Contractors who clean with water jets, and workshops that pressure-test pipes and vessels, need a belt-driven triplex plunger pump for fresh water. It feeds hoses, guns and relief valves of the 10,000 psi class, so that pressure is fixed. It runs for whole shifts, outdoors or in wet rooms.

The pump replaces worn units on existing frames, or stands on a flat skid. The belt may be on either side, and the unused shaft end must be guarded. Users change the plunger seals themselves, so this must not open the oil side. Water leaking past those seals must not reach the oil.

The maker is a machine works with a light-metal foundry. It stocks no precipitation-hardening stainless steel and owns no taper pipe taps.

| Need | Target or limit |
|---|---|
| Working pressure | 689 bar |
| Flow at that pressure, 1,500 rpm | at least 10 L/min |
| Motor | 18.5 kW at most |
| Feed water | fresh, 0 to 3.5 bar, up to 60 °C |
| Pulley | 30 mm bore, 8 mm key, hub up to 50 mm long |
| Existing frame | four M10 screws from below on 88 x 170 mm, shaft 90 mm above it |
| Flat skid | room for a 250 mm pulley |
| Feed hose | 1/2 NPT, from either side |
| Outlets | three, 3/8 NPT |
| Floor space | 550 x 380 mm |
| Mass, dry | 35 kg, for two people to lift |
| Factory cost | 900 euros at most |
| Volume | 2,000 a year |

## Design

**What 689 bar and 18.5 kW leave open**

1. *Bore 11 mm, stroke 30 mm.* Three plungers sweep 3 x 95 mm² x 30 mm = 8.55 cm³ a turn, or 12.8 L/min at 1,500 rpm. I expect about 89% filling, so 11.4 L/min. A 10 mm bore would give 9.4 L/min, which is too little. A 12 mm bore would need about 18.4 kW with 5% friction, which leaves the motor almost nothing.

2. *Loads.* Each plunger pushes 68.9 MPa x 95 mm² = 6.55 kN. At most two advance at once, so the head pulls on the case with 13.1 kN. Mean torque is 3 x 6.55 kN x 30 mm / 2π = 94 N m, or 98 N m with friction.

**Keeping the pulsing pressure away from crossing holes**

3. *Separate cylinders.* One solid head would put crossing valve passages where pressure swings from feed to 689 bar on every stroke. I use three plain tubes, clamped between a rear block and a front manifold. Both valves lie on the plunger's axis, in one seat per line. The crossings that remain at high pressure are downstream of the outlet valve.

4. *Hardened steel where pressure demands it.* A 20 mm bore in a 40 mm tube sees √3 x 68.9 x 4/3 = 159 MPa, and the 24 mm sealing recess in its 38 mm nose √3 x 68.9 x 1.664 = 199 MPa. The 205 MPa yield of 316 leaves next to nothing over that. Cylinders and manifold are therefore 420 stainless, hardened to 32 HRC. The block sees only feed pressure and screw loads, so it stays in unhardened 316, which saves heat treatment and grinding.

5. *Eight M10 clamp screws at 22 kN.* They put 8 x 22 / 3 = 59 kN on each line. Pressure inside the 24 mm sealing recess lifts with 31 kN. Four screws would give 29 kN, and the joint would open.

**Pushing the ceramic without bending it**

6. *Crossheads take the side load.* Rods of 100 mm on a 15 mm throw push sideways with 0.99 kN. On a 34 x 44 mm crosshead that is 0.7 MPa. A 150 mm rod would cut the force to 0.66 kN but make the pump 547 mm long, almost the whole limit, so I keep 100 mm.

7. *Plain ceramic rods.* A ground 11 x 110 mm rod is bonded into a holder of hexagon bar. A shaped ceramic with its own fastening would cost more. The holder screws to a stainless stem on the crosshead.

8. *Rods of bearing metal.* Forged phosphor bronze runs directly on crankpin and crosshead pin, at 10 and 36 MPa. This saves two bushes per rod; a worn rod is replaced whole.

9. *One-piece crankshaft on two taper roller bearings.* Its 72 mm webs pass through an 85 mm side opening, so the case needs no joint at the shaft. With two plungers pushing, the middle crankpin bends at about 86 MPa (390 N m on 35.9 mm, belt pull left out). Graded shims under the bearing covers set 0.05 to 0.1 mm of end play.

**Valves that fit inside a 20 mm bore**

10. *Sprung inlet disc, free outlet ball.* Feed water reaches an annular groove under the disc. The spring presses with 4.3 N on 118 mm², so the disc opens at 0.36 bar. It lifts 1.5 mm. The 10 mm ceramic ball lifts 1.0 mm and is shut by back pressure, which saves a spring.

11. *One plastic sleeve does three jobs.* It backs the inlet spring, limits the disc's lift and presses the packing home by 0.4 mm. Its body also fills dead space.

**Water on one side, oil on the other**

12. *Leakage goes back to the feed.* A V-packing holds working pressure. What passes it meets a second lip seal. A cross drilling in the block gathers it from the three lines, and a 6 mm pipe above the cylinders takes it back to the inlet, so this seal holds only feed pressure. Two 3.3 mm return holes in each cylinder wall would save the pipe, but raise the stress there to an estimated 310 MPa, or 0.83 of the wet fatigue limit. That is a factor of 1.2; without the holes it is 1.9. Any further drip is thrown off by a slinger and falls out below the case nose, ahead of the oil seal.

13. *Packing comes out from the front.* One hollow screw frees the return pipe from the block. With the manifold and cylinders off, the packings are free; block and oil case stay closed.

**Frame, skid and weight**

14. *Aluminium case.* In iron the same shape would weigh 2.7 times as much. I spend the mass on the steel head instead.

15. *Removable rails.* The feet carry the frame's M10 threads, 90 mm under the shaft. For a skid, two 3 mm steel rails raise the shaft to 145 mm, which leaves 20 mm under a 250 mm pulley.

**How the pieces are made at 2,000 a year**

- Crankcase: A356, cast in a steel die with slides, heat treated, machined, painted. The oil room narrows forwards so that its core draws out at the back.
- Covers: die-cast A380, with stock on machined seats.
- Crankshaft: forged 42CrMo4, turned, hardened and ground, with 2 mm crankpin fillets.
- Rods and caps: forged with 5° draft, bored as pairs. Phosphor bronze forges poorly when hot, so a trial must prove it or a more forgeable bronze replace it.
- Crossheads and packing supports: phosphor bronze bar, turned.
- Stems, holders, ball stops: stainless bar, turned.
- Crosshead pins: 42CrMo4, hardened and ground.
- Block and manifold: sawn bar, milled, bored and tapped. The works buys 1/2 and 3/8 NPT taps with gauges for the manifold's taper threads. The manifold is then hardened, and its locating bores and clamping floors ground.
- Cylinders, inlet valves, seats: 420, turned, hardened, ground. Clamped heights must agree within 0.005 mm to share the load.
- Filler cap (ABS), shaft guard (PA6), seal retainers (PP): moulded.
- Spring retainers (PET), sealing rings (PTFE): turned.
- Shims, washers, slingers: stamped. Springs: coiled.
- Rails: S355 sheet, laser-cut, pressed with gussets, plated.
- Bought: bearings, seals, packings, ceramic rods and balls, screws, oil gauge, drain plug, return pipe with its hollow screws.

**Order of assembly**

1. Press the dowels into the case. Join stems, crossheads and rods, and slide them in from the back.
2. Press the bearing cones on the crankshaft, pass it in from the side, and bolt on the rod caps.
3. Fit the bearing covers and choose shims for end play. Close the back.
4. From the front fit seal washers, oil seals, studs, slingers, bonded plungers and seal retainers.
5. Press a pin, set in sealing compound, into the open end of the block's cross drilling. Bolt on the block. Add lip seals, supports, packings, spring retainers and cylinders.
6. Insert the sprung inlet valves. Load the manifold with seats, balls and stops, fit it, and tighten its screws crosswise. Screw the return pipe to block and manifold.
7. Fit guard, filler cap and rails. Fill with oil and test on water.

**Check against the brief**

| Target | Verdict |
|---|---|
| 689 bar | To be tested. Estimated peaks are 199 MPa in the cylinders and 375 MPa in the manifold, against about 800 MPa yield; the cylinders use an estimated 0.53 of their wet fatigue limit, a factor of 1.9 where 1.5 is usual if a crack can jet water at people. The manifold's 375 MPa would use all of that limit each time a gun or valve dumps the pressure; its life over those cycles must be worked out before release, and its crossings rounded if it falls short |
| 10 L/min | To be tested; 11.4 estimated, 11.1 with the most give in the plastics |
| 18.5 kW | Met: 98 N m x 157 rad/s = 15.4 kW |
| Feed water | To be tested. The suction side loses an estimated 0.7 bar, so 60 °C water at no feed pressure is marginal; a softer inlet spring or wider ports must win some margin |
| Pulley | Met: 30 mm ends, 58 mm long, with 8 mm keyways |
| Frame | Met: threads on 88 x 170 mm, shaft at 90 mm |
| Skid | Met: 20 mm under the pulley |
| NPT ports | Met: 1/2 NPT on either side and three 3/8 NPT, cut with the bought taper taps and gauged before the manifold is hardened. A taper fitting grips too few turns of a parallel thread to be safe at 689 bar. The model draws these threads plain, at their size halfway down |
| Floor space | Met: 497 x 341 mm |
| Mass | Met: 29 kg with rails |
| Unused shaft end | Met: one guard, fits either side |
| Seal change with oil side closed | Met, but the pipes come off with the manifold |
| No water in the oil | To be tested, once the filler cap has a hood: its 2 mm vent opens straight upwards and lets in rain and spray |
| Whole shifts, outdoors or in wet rooms | Not shown: bearing life with belt pull is still to be calculated, and packing, rod wear and rusting to be tested |
| 900 euros | Not costed; served by decisions 4, 7, 8 and 10 |
| 2,000 a year | Served by the processes above; capacity and the forging of the rods to be tested |

Trade-offs, the first three still open:

- The shaft must turn with its top towards the head, so that the crossheads press on the unslotted side of their guides. I must ask the buyer whether existing drives turn this way.
- The crosshead has only about one pin diameter from hole centre to edge, under the usual 1.5. The stress there from load and pin fit needs a sum, and the crosshead more metal if it is too high.
- The sides of the seats' inlet ports and the supports' cross holes bed in once under the clamp. How much clamp load remains has to be calculated.
- 420 steel limits the pump to fresh water.

design.py (build123d, millimetres) builds the pieces and their assembly, and ends with product, the parts list, where each made piece names the folder of its shop programs. Its other words: bodies: what moves as one, the first standing still; joins: how the copies of a body hold; joints: a tree, each at 0 in the pose drawn; holds_by: the pair that keeps a setting, or hand, or load; stops: copies that meet at the end of a range; loops: pins that close a linkage; springs: their two ends; order: each copy with the way it comes from, and how far; show: about six seconds of the product at work; stands: false if it is held, hung or bolted down; mounted: what a wall, door or bench holds; yearly: how many are made in a year; spec: the ratings, loads, sizes and flows of such a product; aside: pushed off its place meanwhile. Part 1 of 2:

FILE: design.py
"""Triplex plunger pump: 11 x 30 mm, 11.4 L/min at 1500 rpm, 689 bar."""
import math
from functools import cache

from build123d import *


# ---- General. Lengths along the pump count from the crank axis, heights from the plunger axes.
AXIS_HEIGHT = 145
PITCH = 43
ROWS = (-PITCH, 0, PITCH)
PHASES = (120, 0, 240)
THROW, ROD_LENGTH = 15, 100
PLAY, EDGE = 0.05, 0.5
LEAD_IN, SHORT_LEAD_IN, LEAD_ANGLE = 0.7, 0.3, 30  # at the mouth of each bore that takes a seal, a bearing or a valve
DRAFT, CASE_STOCK, CAST_STOCK = 1.5, 1, 0.6
# Threads: major diameter, pitch, tap drill
M6, M8, M10 = (6, 1, 5), (8, 1.25, 6.8), (10, 1.5, 8.5)
M14, M27, M33 = (14, 1, 13), (27, 1.5, 25.5), (33, 2, 31)
G_1_8, G_1_4 = (9.73, 0.907, 8.8), (13.16, 1.337, 11.8)
# ASME B1.20.1 with its tap drills of 37/64 and 23/32 inch: 17.06 and 21.22 at the mouth, tapering 1 : 16
NPT_3_8, NPT_1_2 = (16.75, 1.411, 14.7), (20.75, 1.814, 18.25)  # cut with taper taps before the manifold is hardened; drawn plain, at the size halfway down

# ---- Crankcase
CASE_REAR, CASE_FRONT, CASE_ROUND = -66, 190, 9
CASE_ROWS = [(CASE_REAR, 79, 68), (62, 75.5, 59), (CASE_FRONT, 68, 39)]  # x, half width, half height
ROOM_ROWS = [(CASE_REAR, 72, 62, 15), (47, 70, 55.5, 13.5), (160, 65, 40, 6)]  # and corner bevel
BOSS_D, BOSS_FACE, BOSS_BLEND, BOSS_BORE = 124, 91, 9, 85
COVER_PCD, COVER_THREAD, BOSS_DEPTH, FILLER_DEPTH = 106, 14, 25, 25
LUG_REAR, LUG_SIDE, LUG_HEIGHT, LUG_ROUND = 160, 88, 70, 7
PAD_NOSE, PAD_SIDE, PAD_HEIGHT = 120, 77, 38
RIB_SIDE, RIB_HEIGHT = 77.5, 4
SPARE_HOLES, SPARE_BOSS_D, SPARE_DEPTH = [(y, z) for y in (-57, 57) for z in (-31.5, 31.5)], 20, 20
NOSE_FLOOR = 165
NOSE_OUTLINE = [(45, 34), (45, 24), (72, 13), (72, -13), (45, -24), (45, -50)]  # open below to drain
GUIDE_REAR, GUIDE_D, GUIDE_OUTSIDE, GUIDE_WEB = 76, 34, 42, 12
GUIDE_SLOT, SLOT_TURNS = 10, (45, -45, -45)  # the oil ahead of each crosshead escapes here, clear of the filler
BOSS_POCKET = (25, 7, 13)  # length, width, depth
ROD_SEAL_X, ROD_SEAL_D, ROD_SEAL_WIDTH = 144, 38, 7
FILLER_X, FILLER_D, FILLER_TOP, FILLER_BLEND = 136.5, 47, 62, 6
FILLER_RECESS, FILLER_MOUTH = (37.8, 3.5), (33.5, 7.5)  # for a 33 x 3 O-ring and the thread run-out
FOOT_DROP, FOOT_SIDE, FOOT_LENGTH, FOOT_WIDTH, FOOT_THREAD = 90, 53, 40, 18, 18
FOOT_HOLES = [(x, y) for x in (-20, 150) for y in (-44, 44)]
RAIL_BOLTS, RAIL_BOLT_DROP, RAIL_BOLT_HOLE = (-35, 135), 80, 11
SKIRT_DROP, SKIRT_SIDE, SKIRT_WALL, APRON_DROP = 70.5, 56, 5, 86
STRUTS, STRUT_WALL, STRUT_DROP = (RAIL_BOLTS[0] - 11, RAIL_BOLTS[0] + 11, RAIL_BOLTS[1] - 11), 8, 89  # carry the rail bolts' clamp from foot to foot
EARTH_HOLE = (113, -63, 5)  # x, z, diameter
REAR_SCREWS, REAR_THREAD = [(y, z) for y in (-70.5, 70.5) for z in (-60.5, 60.5)], 13
BLOCK_SCREWS, BLOCK_THREAD = [(y, z) for y in (-79, 79) for z in (-25.5, 25.5)], 21.5
DOWELS, DOWEL_D, DOWEL_LENGTH, DOWEL_HOLE, DOWEL_GRIP = [(-80, 0), (80, 0)], 6, 16, 9, 0.03

# ---- Crankshaft and bearings
SHAFT_END, SHAFT_D, SHAFT_STUB, CENTRE_DEPTH = 165, 30, 58, 5
KEY_WIDTH, KEYWAY_DEPTH, KEYWAY_LENGTH = 8, 4, 52  # for the pulley's DIN 6885 key
JOURNAL_D, JOURNAL_START, COLLAR_D, WEB_END, WEB_D = 35, 72, 44, 68, 72
TRACK_D, TRACK_START = 34.9, 91  # the seal track, 35 h11: the cone slides over it
BIG_END_D, CRANKPIN_D, BIG_END_WIDTH, THROW_WIDTH = 36, 35.93, 22, 22.4
PIN_FILLET = 2  # from each crankpin into its cheeks; the big ends are chamfered as much
CUP_D, BEARING_WIDTH, CONE_WIDTH, CUP_WIDTH = 72, 18.25, 17, 15  # ISO 355 bearing 30207
CONE_GRIP, CUP_GRIP = 0.03, 0.08  # interference of the bearing seats; the cup stays tight at 70 C
BEARING_SWELL, END_PLAY = 0.2, 0.08  # what its width tolerance and both fits add to a bearing; the play of the pair, 0.05 to 0.1
SHAFT_SEAL_D, SHAFT_SEAL_WIDTH = 52, 7  # DIN 3760

# ---- Covers and caps
SHIM_D, SHIM_BORE, SHIM_GAP, FIBRE_SHIM = 123, 87, 2, 0.25
SHIM_GRADES = (0.3, 0.35, 0.4, 0.45, 0.5, 0.55, 0.6, 0.65, 0.7)  # each side takes the steel shim that sets the end play, once the fibre has bedded in
STEEL_SHIM = SHIM_GRADES[len(SHIM_GRADES) // 2]
COVER_SEAT = BOSS_FACE + STEEL_SHIM + FIBRE_SHIM
COVER_FLANGE, COVER_HOLE, HUB_D, HUB_TOP, PRY_NOTCH = 6, 9, 62, 13, (10, 2)
SPIGOT_LENGTH, SPIGOT_GROOVE = 17, (81.8, -8, 2.7)  # diameter, middle, width for an 81 x 2 O-ring
CUP_START = JOURNAL_START + BEARING_SWELL + END_PLAY / 2
CUP_FLOOR = CUP_START + BEARING_WIDTH - COVER_SEAT
SEAL_FLOOR = HUB_TOP - 3
COVER_BORES = [(CUP_D - CUP_GRIP, CUP_FLOOR), (63, 0), (SHAFT_SEAL_D, SEAL_FLOOR), (39, HUB_TOP)]  # diameter, up to
REAR_FLANGE, REAR_WALL, REAR_DOME = 7, 3.5, 21
REAR_GROOVE, REAR_CORD = (75, 65, 17, 2.5, 1.6, 6), 2  # half width, half height, bevel, width, depth, corner radius
GAUGE_BOSS_D, GAUGE_SEAT, DRAIN_DROP, DRAIN_BOSS_D, DRAIN_SEAT = 38, (34, 1.6), 49, 23, (18.6, 1.5)
DRAIN_TOP, REAR_HOLE = 12, 6.6
REAR_BOSSES = [(0, GAUGE_BOSS_D, REAR_DOME, GAUGE_SEAT, M27), (-DRAIN_DROP, DRAIN_BOSS_D, DRAIN_TOP, DRAIN_SEAT, G_1_4)]
GUARD_LENGTH, GUARD_TIP_D, GUARD_ROOT_D, GUARD_BASE_D, GUARD_BASE, GUARD_WALL = 78, 41, 51, 69, 13, 2.5
GUARD_LIP_D, GUARD_LIP = 73, 2
EAR_REACH, EAR_WIDTH, EAR_HEIGHT, GUARD_RIB = 62, 23, 8, (44, 30, 2)  # rib: reach, height, thickness
CAP_FLATS, CAP_HEIGHT, CAP_DOME_D, CAP_DOME, CAP_VENT = 50, 9, 44, 14, 2
CAP_STEM, CAP_SHANK, CAP_WALL, CAP_RIB, CAP_RIBS = 17, 5, 3, 1.6, 18

# ---- Connecting rods, crossheads and plungers
RING_D, BOLT_SPREAD, BOLT_BOSS, ROD_BOSS, CAP_BOSS = 49, 26, 15, 18, 17
BOSS_SPAN, REGISTER, REGISTER_PLAY, LIP, LIP_GAP = 71, 64, 0.02, 2.5, 0.3  # two lips on the rod centre its cap
CAP_OIL_HOLE, EYE_OIL_HOLE, OIL_WAY = 5, 4, 1  # splash oil enters by the holes, and by a bevel along each joint
EYE_D, EYE_WIDTH, SHANK, SHANK_WIDTH = 23, 15, (20, 15), 10
FORGE_DRAFT, FORGE_STOCK, CAP_HOLE, CAP_SPOT = 5, 1, 8.4, 16
LOCK_WASHER = (14.8, 8.1, 2)  # DIN 127 B 8, drawn pressed flat
PIN_D, PIN_LENGTH, PIN_PLAY, PIN_SEAT_D, PIN_CHAMFER = 12, 30.5, 0.06, 11.9, 0.8  # runs in the rod, tight in the crosshead
CROSSHEAD_LENGTH, CROSSHEAD_PIN, CROSSHEAD_POCKET, CROSSHEAD_VENT = 44, 16, (28, 16.4, 4.5, 29), (12.2, 3)
STEM_D, STEM_LENGTH, STEM_THREAD, STEM_NOSE_D, STEM_NOSE = 20, 44, 14.5, 10, 5
STEM_REGISTER, STEM_SPIGOT, STEM_PLAY = (12, 4), 2, 0.03  # centre the stem in the crosshead
STEM_NECK_D, STEM_NECK, STEM_FLATS = 18, 5.5, 15  # spanner flats, ahead of the oil seal and under the size of its lip
SEAL_WASHER, SLINGER = (37.7, 22, 2), (28, 10.2, 1)  # outside, bore, thickness
RETAINER_WALL, RETAINER_SLOT, RETAINER_DRAFT = 2.5, (8, 22), 0.6
RETAINER_D, GATE_FLAT = ROD_SEAL_D - 0.2, 0.6  # a flat keeps the gate's vestige clear of the seal bore
HOLDER_FLATS, HOLDER_LENGTH, HOLDER_SOCKET, STUD_LENGTH, STUD_THREAD = 19, 58, 30, 20, 12
PLUNGER_D, PLUNGER_LENGTH, PLUNGER_BORE, SOCKET_VENT = 11, 110, 11.03, 3

# ---- Head
HEAD_HEIGHT, HEAD_EDGE = 71, 0.7
BLOCK_FRONT, BLOCK_WIDTH = 269, 178
MANIFOLD_REAR, MANIFOLD_FRONT, MANIFOLD_WIDTH = 332, 403, 153
TIE_SCREWS = [(y, z) for y in (-63.5, -22.5, 22.5, 63.5) for z in (-21.5, 21.5)]
TIE_HOLE, TIE_SINK, TIE_THREAD = 10.5, (18, 9), 18
INLET_X, OUTLET_X = 349, 384
INLET_PORT, OUTLET_PORT = (NPT_1_2, 13.5, 23), (NPT_3_8, 11, 18)  # thread, its length, and the depth drilled for the taper tap
PORT_CHAMFER = 0.5
INLET_GALLERY, OUTLET_GALLERY, TOP_PASSAGE = 12, 10, 8
HEAD_NOTCH = (66, 12, 8, 3)  # pry notches under both blocks: from the middle, width, reach, depth
CYLINDER_D = 40
CYLINDER_REAR, CYLINDER_LENGTH, CYLINDER_BORE, NOSE_D, NOSE_LENGTH = 263, 75, 20, 38, 6.5
WAIST_D, WAIST_END = 18, 56  # the waist of the cylinder holds the spring retainer against the packing
CYLINDER_GROOVE = (1.15, 3, 2.1)  # depth, middle from each end, width for 1.5 mm O-rings
RETURN_TUBE, RETURN_EYE, RETURN_SEAL = (6, 4), (16, 10, 10), (15.9, 10.4, 2)  # outside, bore, height: the pipe that takes leakage from block to inlet
RETURN_THREAD, RETURN_WAY = 8, 5  # length of the hollow screws' thread, diameter of the drillings
RING_OUTSIDE, RING_WIDTH = 24, 2  # the recesses
RING_FREE = (23.8, 20.7, 2.3)  # outside, bore and width of the PTFE rings: the manifold screws squeeze them 13%
SUPPORT_FLANGE, SUPPORT_LENGTH, PACKING, LOW_SEAL = (31, 8), 27, (17, 10), (18, 5)
PACKING_DEPTH, PACKING_VEE, PACKING_SQUEEZE = 11.5, 1.5, 0.4
GLAND_FLANGE, GLAND_GAP = 5, 0.5  # the spring retainer is also the gland, and stays clear of the support
SUPPORT_GALLERY, SUPPORT_HOLE, HOLDER_ROOM = 36, 3, (25, 57.5)
SUPPORT_BORE = PLUNGER_D + PLAY  # guides the plunger and backs the packing, with a sharp edge on that side
SPRING_D, SPRING_WIRE, SPRING_COILS, SPRING_FREE = 17.4, 1.2, 4, 16.5
COIL_GRIP, COIL_SEAT = 0.2, 1.5  # the end coils grip retainer and valve, so the valve stays on its axis, and only with its hub inward
SLEEVE_BODY, SLEEVE_D, SLEEVE_BORE, SLEEVE_PLAY = 30.5, 14.6, 11.5, 0.2  # the long body fills dead space
VALVE_D, VALVE_FLATS, VALVE_DISC, VALVE_CHAMFER, VALVE_HUB, VALVE_SLOT, VALVE_LIFT = 19.7, 17.2, 4.5, 1, 3.5, 6, 1.5
SEAT_D, SEAT_BODY, SEAT_LENGTH, SEAT_BORE, SEAT_APEX, SEAT_THREAD = 31, 22, 30, 5, 9, 9.5
FEEDS, FEED_RADIUS, FEED_D, FEED_HOLE, FEED_GROOVE, FEED_Z, FEED_PORT, CHAMBER_D = 8, 6.25, 3, 2.9, 1.5, 7, 3.5, 36
BALL_D, BALL_GUIDE, FLUTE_RADIUS, FLUTE_D, FLUTE_DEPTH = 10, 10.2, 4.9, 3, 16
STOP_FLATS, STOP_HEAD, STOP_LENGTH, STOP_HOLES = 15, 4, 7.9, (3.5, 2.5)  # the ball has no spring: its lift is short, and back pressure shuts it
STOP_GAP, STOP_PASSAGE = 0.3, 9.5  # the manifold closes in on the stop, so that it cannot unscrew

# ---- Rails
RAIL_LENGTH, RAIL_HEIGHT, RAIL_FOOT, RAIL_SHEET, RAIL_ROUND = 300, 74, 43, 3, 18
RAIL_HOLES, RAIL_HOLE_D, RAIL_SLOT = (15, 62.5, 107.5), 12, (112, 24, 60, 11)  # slot: along, out, length, width
GUSSET_HEIGHT, GUSSET_REACH = 25, 14
RAIL_WASHER = (18.1, 10.2, 2.2)  # DIN 127 B 10, drawn pressed flat

# ---- Worked out
RAIL_MIDDLE = RAIL_BOLTS[0] + RAIL_HOLES[2]
BLOCK_LENGTH, MANIFOLD_LENGTH = BLOCK_FRONT - CASE_FRONT, MANIFOLD_FRONT - MANIFOLD_REAR
RETAINER_X = ROD_SEAL_X + SEAL_WASHER[2] + ROD_SEAL_WIDTH
SEAT_X, SUPPORT_X = CYLINDER_REAR + CYLINDER_LENGTH, CYLINDER_REAR - SUPPORT_FLANGE[1]
RETURN_X, RETURN_GRIP = SUPPORT_X + SUPPORT_FLANGE[1] / 2, RETURN_EYE[2] + 2 * RETURN_SEAL[2]
SLEEVE_X = CYLINDER_REAR + SUPPORT_LENGTH + GLAND_GAP
PACKING_X, PACKING_FITTED = CYLINDER_REAR + SUPPORT_LENGTH - PACKING_DEPTH, PACKING[1] - PACKING_SQUEEZE
GLAND_NOSE = SLEEVE_X - PACKING_X - PACKING_FITTED
WAIST_START = SLEEVE_X + GLAND_FLANGE - CYLINDER_REAR
SLEEVE_LENGTH = SEAT_X - VALVE_DISC - VALVE_HUB - VALVE_LIFT - SLEEVE_X
SPRING_LENGTH = SEAT_X - VALVE_DISC - SLEEVE_X - SLEEVE_BODY
COIL_BORE = SPRING_D - 2 * SPRING_WIRE
BALL_X = SEAT_X + SEAT_APEX + BALL_D / 2 / math.sin(math.radians(45))
BALL_LIFT = SEAT_X + SEAT_LENGTH - STOP_LENGTH - BALL_X - BALL_D / 2
CRANKPINS = [(THROW * math.cos(math.radians(a)), THROW * math.sin(math.radians(a))) for a in PHASES]
# Stepped bores: diameter, depth from the face
GUIDE_BORES = [(ROD_SEAL_D, CASE_FRONT - ROD_SEAL_X), (GUIDE_D, CASE_FRONT - GUIDE_REAR + 1)]
BLOCK_BORES = [(CYLINDER_D, NOSE_LENGTH), (SUPPORT_GALLERY, BLOCK_FRONT - SUPPORT_X),
               (LOW_SEAL[0], BLOCK_FRONT - SUPPORT_X + LOW_SEAL[1]), (PLUNGER_D + 1, BLOCK_LENGTH - HOLDER_ROOM[1] + 1)]
SEAT_FLOOR = SEAT_X + SEAT_BODY - MANIFOLD_REAR
MANIFOLD_BORES = [(NOSE_D, NOSE_LENGTH), (CHAMBER_D, SEAT_FLOOR), (RING_OUTSIDE, SEAT_FLOOR + RING_WIDTH),
                  (CYLINDER_BORE, SEAT_X + SEAT_LENGTH + STOP_HEAD + STOP_GAP - MANIFOLD_REAR), (STOP_PASSAGE, OUTLET_X - MANIFOLD_REAR)]
UP, DOWN = (Align.CENTER, Align.CENTER, Align.MIN), (Align.CENTER, Align.CENTER, Align.MAX)


def slope(degrees):
    return math.tan(math.radians(degrees))


def half_section(points):
    """The face to revolve about Z, from (diameter, z) points."""
    return Face(Wire.make_polygon([(d / 2, 0, z) for d, z in points]))


def drill_depth(thread, depth):
    return depth + 2 * thread[1]


def tapped(thread, depth):
    """A blind tapped hole at each current location."""
    Cylinder(thread[0] / 2, depth, align=DOWN, mode=Mode.SUBTRACT)
    Cylinder(thread[2] / 2, drill_depth(thread, depth), align=DOWN, mode=Mode.SUBTRACT)


def bored(steps):
    """A stepped bore at each current location, from (diameter, depth) pairs."""
    for d, depth in steps:
        Cylinder(d / 2, depth, align=DOWN, mode=Mode.SUBTRACT)


def lead_in(d, size=LEAD_IN):
    """A chamfer that lets a seal into the bore at each current location."""
    Cone(d / 2 - size, d / 2 + size, 2 * size / slope(LEAD_ANGLE), align=DOWN, mode=Mode.SUBTRACT)


def mouth(d, z, way, size=LEAD_IN):
    """The same chamfer as two (diameter, z) points, for a bore that runs from z the given way along Z."""
    return [(d + 2 * size, z), (d, z + way * size / slope(LEAD_ANGLE))]


def drafted(d, height, degrees=DRAFT, mode=Mode.ADD):
    """A boss or core of diameter d at each current location, narrowing along +Z."""
    Cone(d / 2, d / 2 - height * slope(degrees), height, align=UP, mode=mode)


def octagon(w, h, bevel):
    side = [(w - bevel, -h), (w, bevel - h), (w, h - bevel), (w - bevel, h)]
    return side + [(-y, -z) for y, z in side]


def side_plane(y):
    """A plane across the shaft at y that looks outward."""
    return Plane((0, y, 0), x_dir=(1, 0, 0), z_dir=(0, y, 0))


@cache
def case_outside():
    """The crankcase casting before it is cored. The die parts in the plane of the plunger axes."""
    (rear_x, _), _, _, (front_x, foot_y) = FOOT_HOLES
    with BuildPart() as case:
        for x, w, h in CASE_ROWS:
            with BuildSketch(Plane.YZ.offset(x)) as row:
                top = w - h * slope(DRAFT)
                Polygon((w, 0), (top, h), (-top, h), (-w, 0), (-top, -h), (top, -h), align=None)
                fillet([v for v in row.vertices() if abs(v.Y) > 1], CASE_ROUND)
        loft()
        extrude(case.faces().sort_by(Axis.X)[0], 10)
        extrude(case.faces().sort_by(Axis.X)[-1], 10)
        with Locations((FILLER_X, 0, FILLER_TOP + CASE_STOCK)):
            Cone(FILLER_D / 2 + 20 * slope(DRAFT), FILLER_D / 2, 20, align=DOWN)
        fillet(case.edges(Select.NEW), FILLER_BLEND)
        for s in (-1, 1):
            with Locations(side_plane(s * (BOSS_FACE + CASE_STOCK))):  # bearing boss
                Cylinder(BOSS_D / 2, 36, align=DOWN)
            fillet(case.edges(Select.NEW), BOSS_BLEND)
            with BuildPart():  # pad over the outer seal
                with BuildSketch(side_plane(s * PAD_SIDE)), Locations(((PAD_NOSE + CASE_FRONT - 5) / 2, 0)):
                    SlotOverall(CASE_FRONT - 5 - PAD_NOSE, PAD_HEIGHT)
                pad = extrude(amount=-15)
                fillet(pad.edges().group_by(Axis.Y)[min(-s, 0)], 2)
            fillet(case.edges(Select.NEW), 2.5)
        with BuildPart(mode=Mode.PRIVATE) as side:
            with BuildSketch(), Locations((LUG_REAR, 60)):  # lug for the block screws
                Rectangle(CASE_FRONT - LUG_REAR + 10, LUG_SIDE - 60 + 0.5, align=Align.MIN)
            extrude(amount=LUG_HEIGHT / 2, both=True, taper=1)
            fillet([e for e in side.edges() if e.center().Y > 65 and e.center().X < CASE_FRONT and abs(e.center().Z) > 1], LUG_ROUND)
            with BuildSketch():  # rib on the parting line
                Polygon((BOSS_D / 2 - 2, 68), (PAD_NOSE + 4, 68), (PAD_NOSE + 4, RIB_SIDE - 2), (BOSS_D / 2 - 2, RIB_SIDE + 1), align=None)
            extrude(amount=RIB_HEIGHT / 2, both=True, taper=20)
            with BuildSketch(Plane.XY.offset(-SKIRT_DROP)), Locations((front_x, SKIRT_SIDE)):
                Rectangle(front_x - CASE_REAR - 10, SKIRT_WALL, align=Align.MAX)
            extrude(amount=30, taper=-1)
            with BuildSketch(Plane.XY.offset(-FOOT_DROP - CASE_STOCK)), Locations(*[(x + 4, foot_y) for x in RAIL_BOLTS]):
                RectangleRounded(FOOT_LENGTH, FOOT_WIDTH + 2 * CASE_STOCK, 7)
            extrude(amount=48, taper=-1)
        add([side.part, side.part.mirror(Plane.XZ)])
        with BuildSketch(Plane.XY.offset(-APRON_DROP)), Locations((front_x, 0)):  # apron between the front feet, with its post
            Rectangle(SKIRT_WALL, 2 * foot_y)
            Circle(SKIRT_WALL)
        extrude(amount=44, taper=-1)
        with BuildSketch(Plane.XY.offset(-STRUT_DROP)), Locations(*[(x, 0) for x in STRUTS]):
            Rectangle(STRUT_WALL, 2 * foot_y)
        extrude(amount=44, taper=-1)
        with Locations(Plane.YZ.offset(LUG_REAR)), Locations(*SPARE_HOLES):
            Cylinder(SPARE_BOSS_D / 2, CASE_FRONT - LUG_REAR + 5, align=UP)
        with Locations(((CASE_REAR + CASE_FRONT) / 2, 0)):
            Box(CASE_FRONT - CASE_REAR + 2 * CASE_STOCK, 3 * BOSS_FACE, 3 * FOOT_DROP, mode=Mode.INTERSECT)
    return case.part

@cache
def case_room():
    """The oil room round the crosshead guides, drawn out through the open back."""
    length = NOSE_FLOOR - GUIDE_REAR
    with BuildPart() as room:
        for x, w, h, bevel in ROOM_ROWS:
            with BuildSketch(Plane.YZ.offset(x)) as row:
                Polygon(*octagon(w, h, bevel), align=None)
                fillet(row.vertices(), 4)
        loft()
        extrude(room.faces().sort_by(Axis.X)[0], 2 * CASE_STOCK)
        with BuildSketch(Plane.YZ.offset(GUIDE_REAR)):
            Rectangle(2 * BOSS_FACE, GUIDE_WEB)
        extrude(amount=length, taper=-1, mode=Mode.SUBTRACT)
        with Locations(Plane.YZ.offset(GUIDE_REAR)), Locations(*[(y, 0) for y in ROWS]):
            drafted(GUIDE_OUTSIDE, length, -1, Mode.SUBTRACT)
            drafted(GUIDE_D - 2 * CASE_STOCK, ROD_SEAL_X + CASE_STOCK - GUIDE_REAR, 1)
            drafted(GUIDE_D + 2, 4, LEAD_ANGLE)  # lead-in for the crosshead
        with BuildSketch(Plane.YZ.offset(GUIDE_REAR)), Locations(*[Location((y, 0), turn) * Pos(Y=GUIDE_D / 2) for y, turn in zip(ROWS, SLOT_TURNS)]):
            Rectangle(GUIDE_SLOT + 1, GUIDE_D / 2)
        extrude(amount=ROD_SEAL_X - 2 - GUIDE_REAR, taper=0.6)
    return room.part


@cache
def case_nose():
    """The drained recess and the seal bores, drawn out to the front."""
    with BuildPart() as nose:
        with BuildSketch(Plane.YZ.offset(CASE_FRONT + 2 * CASE_STOCK)) as recess:
            Polygon(*NOSE_OUTLINE[::-1], *[(-y, z) for y, z in NOSE_OUTLINE], align=None)
            fillet(recess.vertices(), 4)
        extrude(amount=NOSE_FLOOR - CASE_FRONT - 2 * CASE_STOCK, taper=DRAFT)
        with Locations(Plane.YZ.offset(ROD_SEAL_X + CASE_STOCK)), Locations(*[(y, 0) for y in ROWS]):
            drafted(ROD_SEAL_D - 3 * CASE_STOCK, NOSE_FLOOR - ROD_SEAL_X, -1)
    return nose.part


@cache
def case_side_core():
    """The bearing opening and the pockets between the cover screws, drawn out to the far side."""
    face = side_plane(BOSS_FACE + 2 * CASE_STOCK)
    with BuildPart() as core:
        with Locations(face * Rot(180, 0, 0)):
            drafted(BOSS_BORE - 2 * CASE_STOCK, BOSS_DEPTH, 1)
        with BuildSketch(face), PolarLocations(COVER_PCD / 2, 8, 22.5):
            SlotOverall(*BOSS_POCKET[:2], rotation=90)
        extrude(amount=-BOSS_POCKET[2], taper=3)
    return core.part


def filler_core():
    with BuildPart() as core, Locations(Location((FILLER_X, 0, FILLER_TOP + 2 * CASE_STOCK), (180, 0, 0))):
        drafted(M33[2] - 2 * CASE_STOCK, FILLER_DEPTH)
    return core.part


def make_crankcase():
    with BuildPart() as case:
        add(case_outside())
        for core in (case_room(), case_nose(), case_side_core(), case_side_core().mirror(Plane.XZ), filler_core()):
            add(core, mode=Mode.SUBTRACT)
        # machined faces
        with Locations(((CASE_REAR + CASE_FRONT) / 2, 0, -FOOT_DROP)):
            Box(CASE_FRONT - CASE_REAR, 2 * BOSS_FACE, 2 * FOOT_DROP, align=UP, mode=Mode.INTERSECT)
        with Locations(*[(RAIL_MIDDLE, y, -SKIRT_DROP) for y in (-FOOT_SIDE - 5, FOOT_SIDE + 5)]):
            Box(RAIL_LENGTH, 10, FOOT_DROP, align=DOWN, mode=Mode.SUBTRACT)
        with Locations((FILLER_X, 0, FILLER_TOP)):
            Cylinder(FILLER_D / 2 + 2, 2, align=UP, mode=Mode.SUBTRACT)
            bored([FILLER_RECESS, FILLER_MOUTH, (M33[0], FILLER_DEPTH)])
            lead_in(FILLER_RECESS[0])
        with Locations(Plane.YZ.offset(CASE_FRONT)):
            with Locations(*[(y, 0) for y in ROWS]):
                bored(GUIDE_BORES)
            with Locations(*[(y, 0, NOSE_FLOOR - CASE_FRONT) for y in ROWS]):
                lead_in(ROD_SEAL_D)
            with Locations(*BLOCK_SCREWS):
                tapped(M10, BLOCK_THREAD)
            with Locations(*SPARE_HOLES):
                bored([(M10[2], SPARE_DEPTH)])
            with Locations(*DOWELS):
                bored([(DOWEL_D - DOWEL_GRIP, DOWEL_HOLE)])
        with Locations(Plane.YZ.offset(CASE_REAR) * Rot(180, 0, 0)), Locations(*REAR_SCREWS):
            tapped(M6, REAR_THREAD)
        with Locations(side_plane(-BOSS_FACE), side_plane(BOSS_FACE)):
            bored([(BOSS_BORE, BOSS_DEPTH)])
            lead_in(BOSS_BORE)
            with PolarLocations(COVER_PCD / 2, 8):
                tapped(M8, COVER_THREAD)
        with Locations(*[Location((x, y, -FOOT_DROP), (180, 0, 0)) for x, y in FOOT_HOLES]):
            tapped(M10, FOOT_THREAD)
        with BuildSketch(Plane.XZ):
            with Locations(*[(x, -RAIL_BOLT_DROP) for x in RAIL_BOLTS]):
                Circle(RAIL_BOLT_HOLE / 2)
            with Locations(EARTH_HOLE[:2]):
                Circle(EARTH_HOLE[2] / 2)
        extrude(amount=BOSS_FACE, both=True, mode=Mode.SUBTRACT)
    return case.part


def cover_casting():
    foot, inside = -SPIGOT_LENGTH - CAST_STOCK, []
    starts = [-SPIGOT_LENGTH, *[z for _, z in COVER_BORES]]
    for (d, z), start in zip(COVER_BORES, starts):
        inside += [(d - 1, start - CAST_STOCK), (d - 1.8, z - CAST_STOCK * (z < HUB_TOP))]
    outside = [(HUB_D - 1, HUB_TOP), (HUB_D, COVER_FLANGE), (BOSS_D - 0.5, COVER_FLANGE), (BOSS_D, -CAST_STOCK),
               (BOSS_BORE + 1.5, -CAST_STOCK), (BOSS_BORE + 0.8, foot)]
    with BuildPart() as cover:
        revolve(half_section(inside + outside), Axis.Z)
        fillet([e for e in cover.edges().filter_by(GeomType.CIRCLE) if e.center().Z > 1 and e.radius > 30], 1.2)
    return cover.part


SPIGOT = [(BOSS_BORE - 2, -SPIGOT_LENGTH), (BOSS_BORE - 2 * PLAY, 2 - SPIGOT_LENGTH), (BOSS_BORE - 2 * PLAY, 0)]
CUP_SEAT, CAGE_ROOM, SEAL_SEAT, HUB_BORE = COVER_BORES
COVER_INSIDE = [*mouth(CUP_SEAT[0], -SPIGOT_LENGTH, 1), CUP_SEAT, (CAGE_ROOM[0], CUP_FLOOR), CAGE_ROOM,
                *mouth(SHAFT_SEAL_D, CAGE_ROOM[1], 1), SEAL_SEAT, (HUB_BORE[0], SEAL_FLOOR), HUB_BORE]


def make_bearing_cover():
    groove_d, groove_z, groove_width = SPIGOT_GROOVE
    with BuildPart() as cover:
        add(cover_casting())
        revolve(half_section([(0, -SPIGOT_LENGTH), *SPIGOT, (BOSS_D + 2, 0), (BOSS_D + 2, HUB_TOP), (0, HUB_TOP)]), Axis.Z, mode=Mode.INTERSECT)
        with BuildSketch(Plane.XZ), Locations((groove_d / 2 + 2, groove_z)):
            Rectangle(4, groove_width)
        revolve(axis=Axis.Z, mode=Mode.SUBTRACT)
        revolve(half_section([(0, -SPIGOT_LENGTH), *COVER_INSIDE, (0, HUB_TOP)]), Axis.Z, mode=Mode.SUBTRACT)
        with PolarLocations(COVER_PCD / 2, 8):
            Hole(COVER_HOLE / 2)
        with PolarLocations(BOSS_D / 2, 2):
            Cylinder(PRY_NOTCH[0] / 2, PRY_NOTCH[1], align=UP, mode=Mode.SUBTRACT)
    return cover.part


def make_shim(thickness):
    with BuildPart() as shim:
        with BuildSketch():
            Circle(SHIM_D / 2)
            Circle(SHIM_BORE / 2, mode=Mode.SUBTRACT)
            with PolarLocations(COVER_PCD / 2, 8, 22.5):
                Circle(COVER_HOLE / 2, mode=Mode.SUBTRACT)
            split(bisect_by=Plane.YZ.offset(SHIM_GAP / 2))
        extrude(amount=thickness)
    return shim.part


def make_steel_shim():
    return make_shim(STEEL_SHIM)


def make_fibre_shim():
    return make_shim(FIBRE_SHIM)


def rear_groove_path():
    path = Wire.make_polygon([(y, z, 0) for y, z in octagon(*REAR_GROOVE[:3])])
    return path.fillet_2d(REAR_GROOVE[5], path.vertices())


def rear_dome(wall):
    with BuildPart() as dome:
        with BuildSketch(Plane.XY.offset(REAR_FLANGE - wall)), Locations((0, 8)):
            RectangleRounded(122 - wall, 96 - wall, 14)
        with BuildSketch(Plane.XY.offset(REAR_DOME - 2 - wall)):
            RectangleRounded(70 - wall, 62 - wall, 14)
        loft()
    return dome.part


def rear_cover_hollow():
    with BuildPart() as hollow:
        with BuildSketch(Plane.XY.offset(-CAST_STOCK)) as rim:
            Polygon(*octagon(*ROOM_ROWS[0][1:]), align=None)
            fillet(rim.vertices(), 4)
        extrude(amount=REAR_FLANGE - REAR_WALL + CAST_STOCK, taper=3)
        add(rear_dome(REAR_WALL))
        with BuildSketch(Plane.XY.offset(REAR_DOME - 10)):  # ribs
            Rectangle(2 * BOSS_FACE, 2)
            Rectangle(2, 2 * BOSS_FACE)
        extrude(amount=REAR_DOME, taper=-2, mode=Mode.SUBTRACT)
        for y, d, top, _, thread in REAR_BOSSES:
            with Locations((0, y, top - 11)):
                drafted(d - 2, 11, -3, Mode.SUBTRACT)
                drafted(thread[2] - 1, 12, 2)
    return hollow.part


def rear_cover_casting():
    _, w, h = CASE_ROWS[0]
    with BuildPart() as cover:
        with BuildSketch(Plane.XY.offset(-CAST_STOCK)):
            RectangleRounded(2 * w - 1, 2 * h, CASE_ROUND)
        extrude(amount=REAR_FLANGE + CAST_STOCK, taper=DRAFT)
        fillet(cover.edges().group_by(Axis.Z)[-1], 1.5)
        add(rear_dome(0))
        for y, d, top, _, _ in REAR_BOSSES:
            with Locations((0, y, top - 5.5)):
                drafted(d, 5.5 + CAST_STOCK, 3)
        add(rear_cover_hollow(), mode=Mode.SUBTRACT)
    return cover.part


def make_rear_cover():
    with BuildPart() as cover:
        add(rear_cover_casting())
        split(bisect_by=Plane.XY)
        with BuildSketch():
            trace(rear_groove_path(), REAR_GROOVE[3])
        extrude(amount=REAR_GROOVE[4], dir=(0, 0, 1), mode=Mode.SUBTRACT)
        for y, d, top, seat, thread in REAR_BOSSES:
            with Locations((0, y, top)):
                Cylinder(d / 2, 2, align=UP, mode=Mode.SUBTRACT)
                bored([seat, (thread[0], top)])
        with Locations(*REAR_SCREWS):
            Hole(REAR_HOLE / 2)
    return cover.part


def guard_form(wall):
    """The protector's outside, or with a wall its hollow."""
    with BuildPart() as form:
        revolve(half_section([(0, 0), (GUARD_BASE_D - 2 * wall, 0), (GUARD_BASE_D - 1 - 2 * wall, GUARD_BASE - wall),
                              (GUARD_ROOT_D - 2 * wall, GUARD_BASE - wall), (GUARD_TIP_D - 2 * wall, GUARD_LENGTH - wall), (0, GUARD_LENGTH - wall)]), Axis.Z)
        _, shoulder, tip = form.edges().filter_by(GeomType.CIRCLE).group_by(Axis.Z)
        root, rim = shoulder.sort_by(SortBy.RADIUS)
        fillet([rim, *tip], 4.5 - wall)
        fillet(root, 1.5 + wall)
    return form.part


def make_protector():
    reach, height, thickness = GUARD_RIB
    with BuildPart() as guard:
        with BuildSketch():
            RectangleRounded(2 * EAR_REACH, EAR_WIDTH, 1.5)
        extrude(amount=EAR_HEIGHT, taper=DRAFT)
        drafted(GUARD_LIP_D, GUARD_LIP)
        with BuildSketch(), GridLocations(EAR_REACH + GUARD_BASE_D / 2 - 2, 0, 2, 1):  # ears cored from behind
            RectangleRounded(EAR_REACH - GUARD_BASE_D / 2 - 3, EAR_WIDTH - 2 * GUARD_WALL, 1)
        extrude(amount=EAR_HEIGHT - GUARD_WALL, taper=DRAFT, mode=Mode.SUBTRACT)
        with GridLocations(COVER_PCD, 0, 2, 1):
            drafted(COVER_HOLE + 7, EAR_HEIGHT - 1, -DRAFT)
        add(guard_form(0))
        with BuildSketch(Plane.YZ):
            Polygon((thickness / 2 + 0.3, EAR_HEIGHT - 1), (thickness / 2 - 0.3, height), (0.3 - thickness / 2, height), (-0.3 - thickness / 2, EAR_HEIGHT - 1), align=None)
        rib = extrude(amount=reach, both=True, mode=Mode.PRIVATE)
        add(rib & Solid.make_cone(reach, GUARD_TIP_D / 2, height - EAR_HEIGHT + 1, Plane.XY.offset(EAR_HEIGHT - 1)))
        add(guard_form(GUARD_WALL), mode=Mode.SUBTRACT)
        with GridLocations(COVER_PCD, 0, 2, 1):
            drafted(COVER_HOLE, EAR_HEIGHT, 1, Mode.SUBTRACT)
    return guard.part


def cap_moulding():
    stem, bore, rim, skirt = M33[0] / 2, M33[0] / 2 - CAP_WALL, CAP_DOME_D / 2, CAP_FLATS / 2 - CAP_WALL
    with BuildPart() as cap:
        with BuildSketch(Plane.XZ):
            with BuildLine():
                dome = TangentArc((0, CAP_DOME), (rim, CAP_HEIGHT + 1.5), tangent=(1, 0))
                roof = TangentArc((0, CAP_DOME - CAP_WALL), (bore - 0.3, CAP_DOME - CAP_WALL - 1.3), tangent=(1, 0))
                Line(dome @ 0, roof @ 0)
                Polyline(dome @ 1, (rim + 0.3, CAP_HEIGHT), (CAP_FLATS / 2 + 0.5, CAP_HEIGHT), (CAP_FLATS * 0.6, CAP_HEIGHT - 2), (CAP_FLATS * 0.6, 0),
                         (skirt, 0), (skirt - 0.2, CAP_HEIGHT - 2), (stem + 0.6, CAP_HEIGHT - 1), (stem + 0.4, 0),  # cored from below
                         (stem + 0.2, -CAP_STEM), (bore, -CAP_STEM), roof @ 1)
            make_face()
        revolve(axis=Axis.Z)
        with BuildSketch(), PolarLocations((stem + skirt) / 2, CAP_RIBS, 10):  # ribs push the O-ring into its recess and keep it there
            Rectangle(skirt - stem + 1, CAP_RIB)
        extrude(amount=CAP_HEIGHT - 0.5, taper=-1)
        with BuildSketch(Plane.XY.offset(-CAP_STEM)) as grip:
            RegularPolygon(CAP_FLATS / 2 + 0.3, 6, major_radius=False)
            fillet(grip.vertices(), 4)
        extrude(amount=3 * CAP_DOME, taper=1, mode=Mode.INTERSECT)
        Hole(CAP_VENT / 2)
    return cap.part


CAP_THREAD = [(M33[0] - 3, -CAP_STEM), (M33[0], 1.5 - CAP_STEM), (M33[0], 0), (M33[0] + 3, 0)]  # turned, not moulded


def make_filler_cap():
    with BuildPart() as cap:
        add(cap_moulding())
        revolve(half_section([*CAP_THREAD, (M33[0] + 3, -CAP_STEM)]), Axis.Z, mode=Mode.SUBTRACT)
    return cap.part


SHAFT_STEPS = [(SHAFT_D - 3, SHAFT_END), (SHAFT_D, SHAFT_END - 1.5), (SHAFT_D, SHAFT_END - SHAFT_STUB), (JOURNAL_D - 2, SHAFT_END - SHAFT_STUB),
               (TRACK_D, SHAFT_END - SHAFT_STUB - 2.5), (TRACK_D, TRACK_START), (JOURNAL_D + CONE_GRIP, TRACK_START - 1), (JOURNAL_D + CONE_GRIP, JOURNAL_START),
               (COLLAR_D, JOURNAL_START), (COLLAR_D, WEB_END), (WEB_D, WEB_END)]


def make_crankshaft():
    with BuildPart() as pin:
        with BuildSketch(Plane.XZ):
            Rectangle(CRANKPIN_D / 2 + PIN_FILLET, THROW_WIDTH, align=(Align.MIN, Align.CENTER))
            with Locations((CRANKPIN_D / 2 + PIN_FILLET, 0)):
                SlotOverall(THROW_WIDTH, 2 * PIN_FILLET, rotation=90, mode=Mode.SUBTRACT)
        revolve(axis=Axis.Z)
    with BuildPart() as shaft:
        end = [(0, SHAFT_END - CENTRE_DEPTH), (2 * CENTRE_DEPTH * slope(30), SHAFT_END), *SHAFT_STEPS]
        revolve(half_section(end + [(d, -z) for d, z in end[::-1]]), Axis.Z)
        for row, (x, z) in zip(ROWS, CRANKPINS):
            with Locations((0, 0, row)):
                Cylinder(WEB_D, THROW_WIDTH, mode=Mode.SUBTRACT)
            with Locations((x, -z, row)):
                add(pin.part)
        with BuildSketch(Plane.YZ.offset(SHAFT_D / 2 - KEYWAY_DEPTH)), GridLocations(0, 2 * SHAFT_END, 1, 2):
            SlotOverall(2 * KEYWAY_LENGTH, KEY_WIDTH, rotation=90)
        extrude(amount=KEYWAY_DEPTH, mode=Mode.SUBTRACT)
    return shaft.part


def forged(outline, width):
    """An outline raised to a width, with draft on both sides of the parting and rounded edges."""
    with BuildPart() as form:
        extrude(outline, width / 2, both=True, taper=FORGE_DRAFT)
        fillet([e for e in form.edges() if abs(abs(e.center().Z) - width / 2) < 0.01], 1)
    return form.part


def big_end_forging(boss):
    """A whole big end with its two bolt bosses, on both sides of the joint."""
    with BuildSketch() as ring:
        Circle(RING_D / 2)
    with BuildSketch() as bosses:
        RectangleRounded(2 * boss + 3.5 * FORGE_STOCK, BOSS_SPAN, 3)
    with BuildPart() as end:
        add([forged(ring.sketch, BIG_END_WIDTH + 2 * FORGE_STOCK), forged(bosses.sketch, BOLT_BOSS)])
    return end.part


def open_big_end(lip):
    """Leaves forging stock on the joint and in the half bore."""
    for turn in (0, 180):
        with Locations(Rot(turn, 0, 0)):
            drafted(BIG_END_D - 4 * FORGE_STOCK, BIG_END_WIDTH, -FORGE_DRAFT, Mode.SUBTRACT)
    for s in (-1, 1):
        split(bisect_by=Plane((-lip - 2 * FORGE_STOCK, 0, 0), z_dir=(1, 0, s * slope(FORGE_DRAFT))))


def machine_big_end(lip):
    split(bisect_by=Plane.YZ.offset(-lip))
    Box(3 * ROD_LENGTH, 3 * RING_D, BIG_END_WIDTH, mode=Mode.INTERSECT)
    Hole(BIG_END_D / 2)
    with Locations(*[Rot(turn, 0, 0) * Pos(Z=BIG_END_WIDTH / 2) for turn in (0, 180)]):  # clear of the crankpin's fillets
        Cone(BIG_END_D / 2 - 1, BIG_END_D / 2 + PIN_FILLET, PIN_FILLET + 1, align=DOWN, mode=Mode.SUBTRACT)
    with GridLocations(0, BIG_END_D, 1, 2):
        Box(OIL_WAY * math.sqrt(2), OIL_WAY * math.sqrt(2), BIG_END_WIDTH, rotation=(0, 0, 45), mode=Mode.SUBTRACT)


def rod_forging():
    with BuildSketch() as shank:
        Polygon((0, -SHANK[0] / 2), (ROD_LENGTH, -SHANK[1] / 2), (ROD_LENGTH, SHANK[1] / 2), (0, SHANK[0] / 2), align=None)
    with BuildSketch() as eye, Locations((ROD_LENGTH, 0)):
        Circle(EYE_D / 2)
    with BuildPart() as rod:
        add([big_end_forging(ROD_BOSS), forged(shank.sketch, SHANK_WIDTH), forged(eye.sketch, EYE_WIDTH)])
        open_big_end(LIP)
    return rod.part


def cap_forging():
    with BuildPart() as cap:
        add(big_end_forging(CAP_BOSS))
        open_big_end(0)
    return cap.part


def make_connecting_rod():
    with BuildPart() as rod:
        add(rod_forging())
        machine_big_end(LIP)
        Box(LIP, REGISTER, BIG_END_WIDTH, align=(Align.MAX, Align.CENTER, Align.CENTER), mode=Mode.SUBTRACT)
        with Locations((ROD_LENGTH, 0)):
            Hole(PIN_D / 2)
            Cylinder(EYE_OIL_HOLE / 2, 2 * EYE_D, rotation=(90, 0, 0), mode=Mode.SUBTRACT)
        with Locations(Plane.YZ), GridLocations(2 * BOLT_SPREAD, 0, 2, 1):
            Hole(M8[0] / 2)
    return rod.part


def make_rod_cap():
    with BuildPart() as cap:
        add(cap_forging())
        machine_big_end(0)
        with PolarLocations((REGISTER - REGISTER_PLAY) / 2, 2, 90):  # rebates for the rod's lips
            Box(BOLT_BOSS, 2 * (LIP + LIP_GAP), BIG_END_WIDTH, align=(Align.MIN, Align.CENTER, Align.CENTER), mode=Mode.SUBTRACT)
        with Locations(Plane.YZ):
            Hole(CAP_OIL_HOLE / 2)
        with Locations(Plane.YZ.offset(CAP_BOSS)), GridLocations(2 * BOLT_SPREAD, 0, 2, 1):
            Hole(CAP_HOLE / 2)
            Cylinder(CAP_SPOT / 2, 3, align=UP, mode=Mode.SUBTRACT)
    return cap.part

def make_crosshead():
    height, width, radius, depth = CROSSHEAD_POCKET
    with BuildPart() as head:
        Cylinder((GUIDE_D - PLAY) / 2, CROSSHEAD_LENGTH, align=UP)
        chamfer(head.edges().filter_by(GeomType.CIRCLE), EDGE)
        with BuildSketch():
            RectangleRounded(height, width, radius)
        extrude(amount=depth, mode=Mode.SUBTRACT)
        Hole(M8[0] / 2)
        with Locations((0, 0, CROSSHEAD_LENGTH)):
            bored([STEM_REGISTER])
        with GridLocations(2 * CROSSHEAD_VENT[0], 0, 2, 1):
            Hole(CROSSHEAD_VENT[1] / 2)
        with Locations(Location((0, 0, CROSSHEAD_PIN), (90, 0, 0))):
            Hole(PIN_SEAT_D / 2)
    return head.part


def make_crosshead_pin():
    with BuildPart() as pin:
        Cylinder((PIN_D - PIN_PLAY) / 2, PIN_LENGTH)
        chamfer(pin.edges().filter_by(GeomType.CIRCLE), PIN_CHAMFER)
    return pin.part


def male_thread(thread, length):
    """Chamfer, thread and relief, from the tip at -length to the shoulder at 0."""
    d, pitch, _ = thread
    root = round(d - 1.5 * pitch, 1)
    return [(root, -length), (d, (d - root) / 2 - length), (d, -2 * pitch), (root, -2 * pitch), (root, 0)]


STEM_END = STEM_LENGTH + STEM_NOSE
STEM = [*[(d, z - STEM_SPIGOT) for d, z in male_thread(M8, STEM_THREAD - STEM_SPIGOT)], (STEM_REGISTER[0] - STEM_PLAY, -STEM_SPIGOT), (STEM_REGISTER[0] - STEM_PLAY, 0),
        (STEM_D, 0), (STEM_D, STEM_LENGTH - STEM_NECK - 2), (STEM_NECK_D, STEM_LENGTH - STEM_NECK), (STEM_NECK_D, STEM_LENGTH),
        (STEM_NOSE_D - STEM_PLAY, STEM_LENGTH), (STEM_NOSE_D - STEM_PLAY, STEM_END - EDGE), (STEM_NOSE_D - 1, STEM_END)]


def make_stem():
    with BuildPart() as stem:
        revolve(half_section([(0, -STEM_THREAD), *STEM, (0, STEM_END)]), Axis.Z)
        with Locations((0, 0, STEM_LENGTH)), GridLocations(0, STEM_FLATS + STEM_D, 1, 2):
            Box(STEM_D, STEM_D, STEM_NECK, align=DOWN, mode=Mode.SUBTRACT)
        with Locations((0, 0, STEM_END)):
            tapped(M6, STUD_THREAD)
    return stem.part


def make_washer(outside, bore, thickness):
    with BuildPart() as washer:
        Cylinder(outside / 2, thickness, align=UP)
        Hole(bore / 2)
    return washer.part


def make_seal_washer():
    return make_washer(*SEAL_WASHER)


def make_slinger():
    return make_washer(*SLINGER)


def make_sealing_ring():
    return make_washer(*RING_FREE)


def make_inlet_spring():
    return make_washer(SPRING_D, COIL_BORE, SPRING_LENGTH)


def retainer_core():
    with BuildPart() as core:
        drafted(RETAINER_D - 2 * RETAINER_WALL, CASE_FRONT - RETAINER_X, RETAINER_DRAFT)
    return core.part


def make_seal_retainer():
    length, (width, depth) = CASE_FRONT - RETAINER_X, RETAINER_SLOT
    with BuildPart() as sleeve:
        drafted(RETAINER_D, length, RETAINER_DRAFT)
        split(bisect_by=Plane((0, RETAINER_D / 2 - GATE_FLAT, 0), z_dir=(0, -1, -slope(RETAINER_DRAFT))))  # gate flat
        add(retainer_core(), mode=Mode.SUBTRACT)
        with BuildSketch(Plane.XY.offset(length - depth)):  # drain slots
            Rectangle(2 * ROD_SEAL_D, width)
        extrude(amount=depth, taper=-2, mode=Mode.SUBTRACT)
    return sleeve.part


def hexagon_chamfer(flats):
    return [(flats - 1, 0), (flats + 4, 2.5 * slope(30))]


def hexagon_bar(flats, length):
    """A length of hexagon bar with its corners chamfered at both ends."""
    ends = [(0, 0), *hexagon_chamfer(flats)]
    with BuildPart() as bar:
        with BuildSketch():
            RegularPolygon(flats / 2, 6, major_radius=False)
        extrude(amount=length)
        revolve(half_section(ends + [(d, length - z) for d, z in ends[::-1]]), Axis.Z, mode=Mode.INTERSECT)
    return bar.part


def make_plunger_holder():
    with BuildPart() as holder:
        add(hexagon_bar(HOLDER_FLATS, HOLDER_LENGTH))
        with Locations((0, 0, HOLDER_LENGTH)):
            bored([(PLUNGER_BORE, HOLDER_SOCKET)])
        with Locations(Rot(180, 0, 0)):
            bored([(STEM_NOSE_D, STEM_NOSE)])
            tapped(M6, STEM_NOSE + STUD_THREAD)
        Hole(SOCKET_VENT / 2)
    return holder.part


def pry_notches():
    """In the lower edge of a block's rear face."""
    side, width, reach, depth = HEAD_NOTCH
    with BuildPart() as notches:
        with BuildSketch(), Locations((-side, -HEAD_HEIGHT / 2), (side, -HEAD_HEIGHT / 2)):
            SlotOverall(2 * reach, width, rotation=90)
        extrude(amount=depth)
    return notches.part


def port(thread, length, depth):
    """A chamfered pipe thread at each current location."""
    bored([(thread[0], length), (thread[2], depth)])
    Cone(thread[0] / 2 - 1, thread[0] / 2 + PORT_CHAMFER, PORT_CHAMFER + 1, align=DOWN, mode=Mode.SUBTRACT)


def return_port(x):
    """The return pipe's thread and its way down to the middle line, at x from the rear face of a block."""
    with Locations(Location((0, HEAD_HEIGHT / 2, x), (-90, 0, 0))):
        tapped(G_1_8, RETURN_THREAD + 1)
        bored([(RETURN_WAY, (HEAD_HEIGHT - SUPPORT_GALLERY) / 2 + 1)])


def make_housing_block():
    with BuildPart() as block:
        Box(BLOCK_WIDTH, HEAD_HEIGHT, BLOCK_LENGTH, align=UP)
        chamfer(block.edges(), HEAD_EDGE)
        add(pry_notches(), mode=Mode.SUBTRACT)
        with Locations((0, 0, BLOCK_LENGTH)):
            with Locations(*[(y, 0) for y in ROWS]):
                bored(BLOCK_BORES)
                lead_in(CYLINDER_D)
            with Locations(*[(y, 0, SUPPORT_X - BLOCK_FRONT) for y in ROWS]):
                lead_in(LOW_SEAL[0], SHORT_LEAD_IN)
            with Locations(*TIE_SCREWS):
                tapped(M10, TIE_THREAD)
        with Locations(Rot(180, 0, 0)):
            with Locations(*[(y, 0) for y in ROWS]):
                bored([HOLDER_ROOM])
            with Locations(*DOWELS):
                bored([(DOWEL_D + PLAY, DOWEL_HOLE)])
        with Locations(*BLOCK_SCREWS):
            Hole(TIE_HOLE / 2)
        return_port(RETURN_X - CASE_FRONT)
        with Locations(Location((BLOCK_WIDTH / 2, 0, RETURN_X - CASE_FRONT), (0, 90, 0))):  # joins the three lines' leakage; a pin closes it
            bored([(DOWEL_D - DOWEL_GRIP, DOWEL_LENGTH + 2 * EDGE), (RETURN_WAY, BLOCK_WIDTH / 2 + PITCH)])
    return block.part


def make_manifold():
    with BuildPart() as manifold:
        Box(MANIFOLD_WIDTH, HEAD_HEIGHT, MANIFOLD_LENGTH, align=UP)
        chamfer(manifold.edges(), HEAD_EDGE)
        add(pry_notches(), mode=Mode.SUBTRACT)
        with Locations(Rot(180, 0, 0)), Locations(*[(y, 0) for y in ROWS]):
            bored(MANIFOLD_BORES)
            lead_in(NOSE_D)
        with Locations(*[(y, z, MANIFOLD_LENGTH) for y, z in TIE_SCREWS]):
            CounterBoreHole(TIE_HOLE / 2, TIE_SINK[0] / 2, TIE_SINK[1])
        for x, sizes, gallery in ((INLET_X, INLET_PORT, INLET_GALLERY), (OUTLET_X, OUTLET_PORT, OUTLET_GALLERY)):
            with Locations(*[Location((s * MANIFOLD_WIDTH / 2, 0, x - MANIFOLD_REAR), (0, s * 90, 0)) for s in (-1, 1)]):
                port(*sizes)
                bored([(gallery, MANIFOLD_WIDTH / 2)])
        with Locations(Location((0, HEAD_HEIGHT / 2, OUTLET_X - MANIFOLD_REAR), (-90, 0, 0))):
            port(*OUTLET_PORT)
            bored([(TOP_PASSAGE, HEAD_HEIGHT / 2)])
        return_port(INLET_X - MANIFOLD_REAR)
    return manifold.part


CYLINDER = [(CYLINDER_D - 1, 0), (CYLINDER_D - PLAY, 0.8), (CYLINDER_D - PLAY, CYLINDER_LENGTH - NOSE_LENGTH),
            (NOSE_D - PLAY, CYLINDER_LENGTH - NOSE_LENGTH), (NOSE_D - PLAY, CYLINDER_LENGTH - 0.8), (NOSE_D - 1, CYLINDER_LENGTH)]
REAR_BORE = [(RING_OUTSIDE, 0), (RING_OUTSIDE, RING_WIDTH), (CYLINDER_BORE, RING_WIDTH), (CYLINDER_BORE, WAIST_START), (WAIST_D, WAIST_START)]
FRONT_BORE = [(RING_OUTSIDE, CYLINDER_LENGTH), (RING_OUTSIDE, CYLINDER_LENGTH - RING_WIDTH), *mouth(CYLINDER_BORE, CYLINDER_LENGTH - RING_WIDTH, -1, SHORT_LEAD_IN),
              (CYLINDER_BORE, WAIST_END), (WAIST_D, WAIST_END)]


def make_cylinder():
    depth, middle, width = CYLINDER_GROOVE
    with BuildPart() as cylinder:
        revolve(half_section(CYLINDER + FRONT_BORE + REAR_BORE[::-1]), Axis.Z)
        with BuildSketch(Plane.XZ), Locations((CYLINDER_D / 2, middle), (NOSE_D / 2, CYLINDER_LENGTH - middle)):
            Rectangle(2 * depth, width)
        revolve(axis=Axis.Z, mode=Mode.SUBTRACT)
    return cylinder.part


SUPPORT = [(SUPPORT_FLANGE[0], -SUPPORT_FLANGE[1]), (SUPPORT_FLANGE[0], 0), (CYLINDER_BORE - PLAY, 0),
           (CYLINDER_BORE - PLAY, SUPPORT_LENGTH - EDGE), (CYLINDER_BORE - 1, SUPPORT_LENGTH)]
SUPPORT_MOUTH = mouth(SUPPORT_BORE, -SUPPORT_FLANGE[1], 1, SHORT_LEAD_IN)


def make_packing_support():
    with BuildPart() as support:
        revolve(half_section([*SUPPORT_MOUTH[::-1], *SUPPORT, (SUPPORT_BORE, SUPPORT_LENGTH)]), Axis.Z)
        with Locations((0, 0, SUPPORT_LENGTH)):
            bored([(PACKING[0], PACKING_DEPTH)])
            lead_in(PACKING[0], SHORT_LEAD_IN)
        with Locations(Location((0, 0, -SUPPORT_FLANGE[1] / 2), (0, 90, 0))):
            Hole(SUPPORT_HOLE / 2)
    return support.part


def coil_spigot(start, end):
    """Tight in the spring's end coil, and clear of the others."""
    return [(COIL_BORE + COIL_GRIP, start), (COIL_BORE + COIL_GRIP, start + COIL_SEAT), (SLEEVE_D, start + COIL_SEAT + 1), (SLEEVE_D, end - EDGE), (SLEEVE_D - 2 * EDGE, end)]
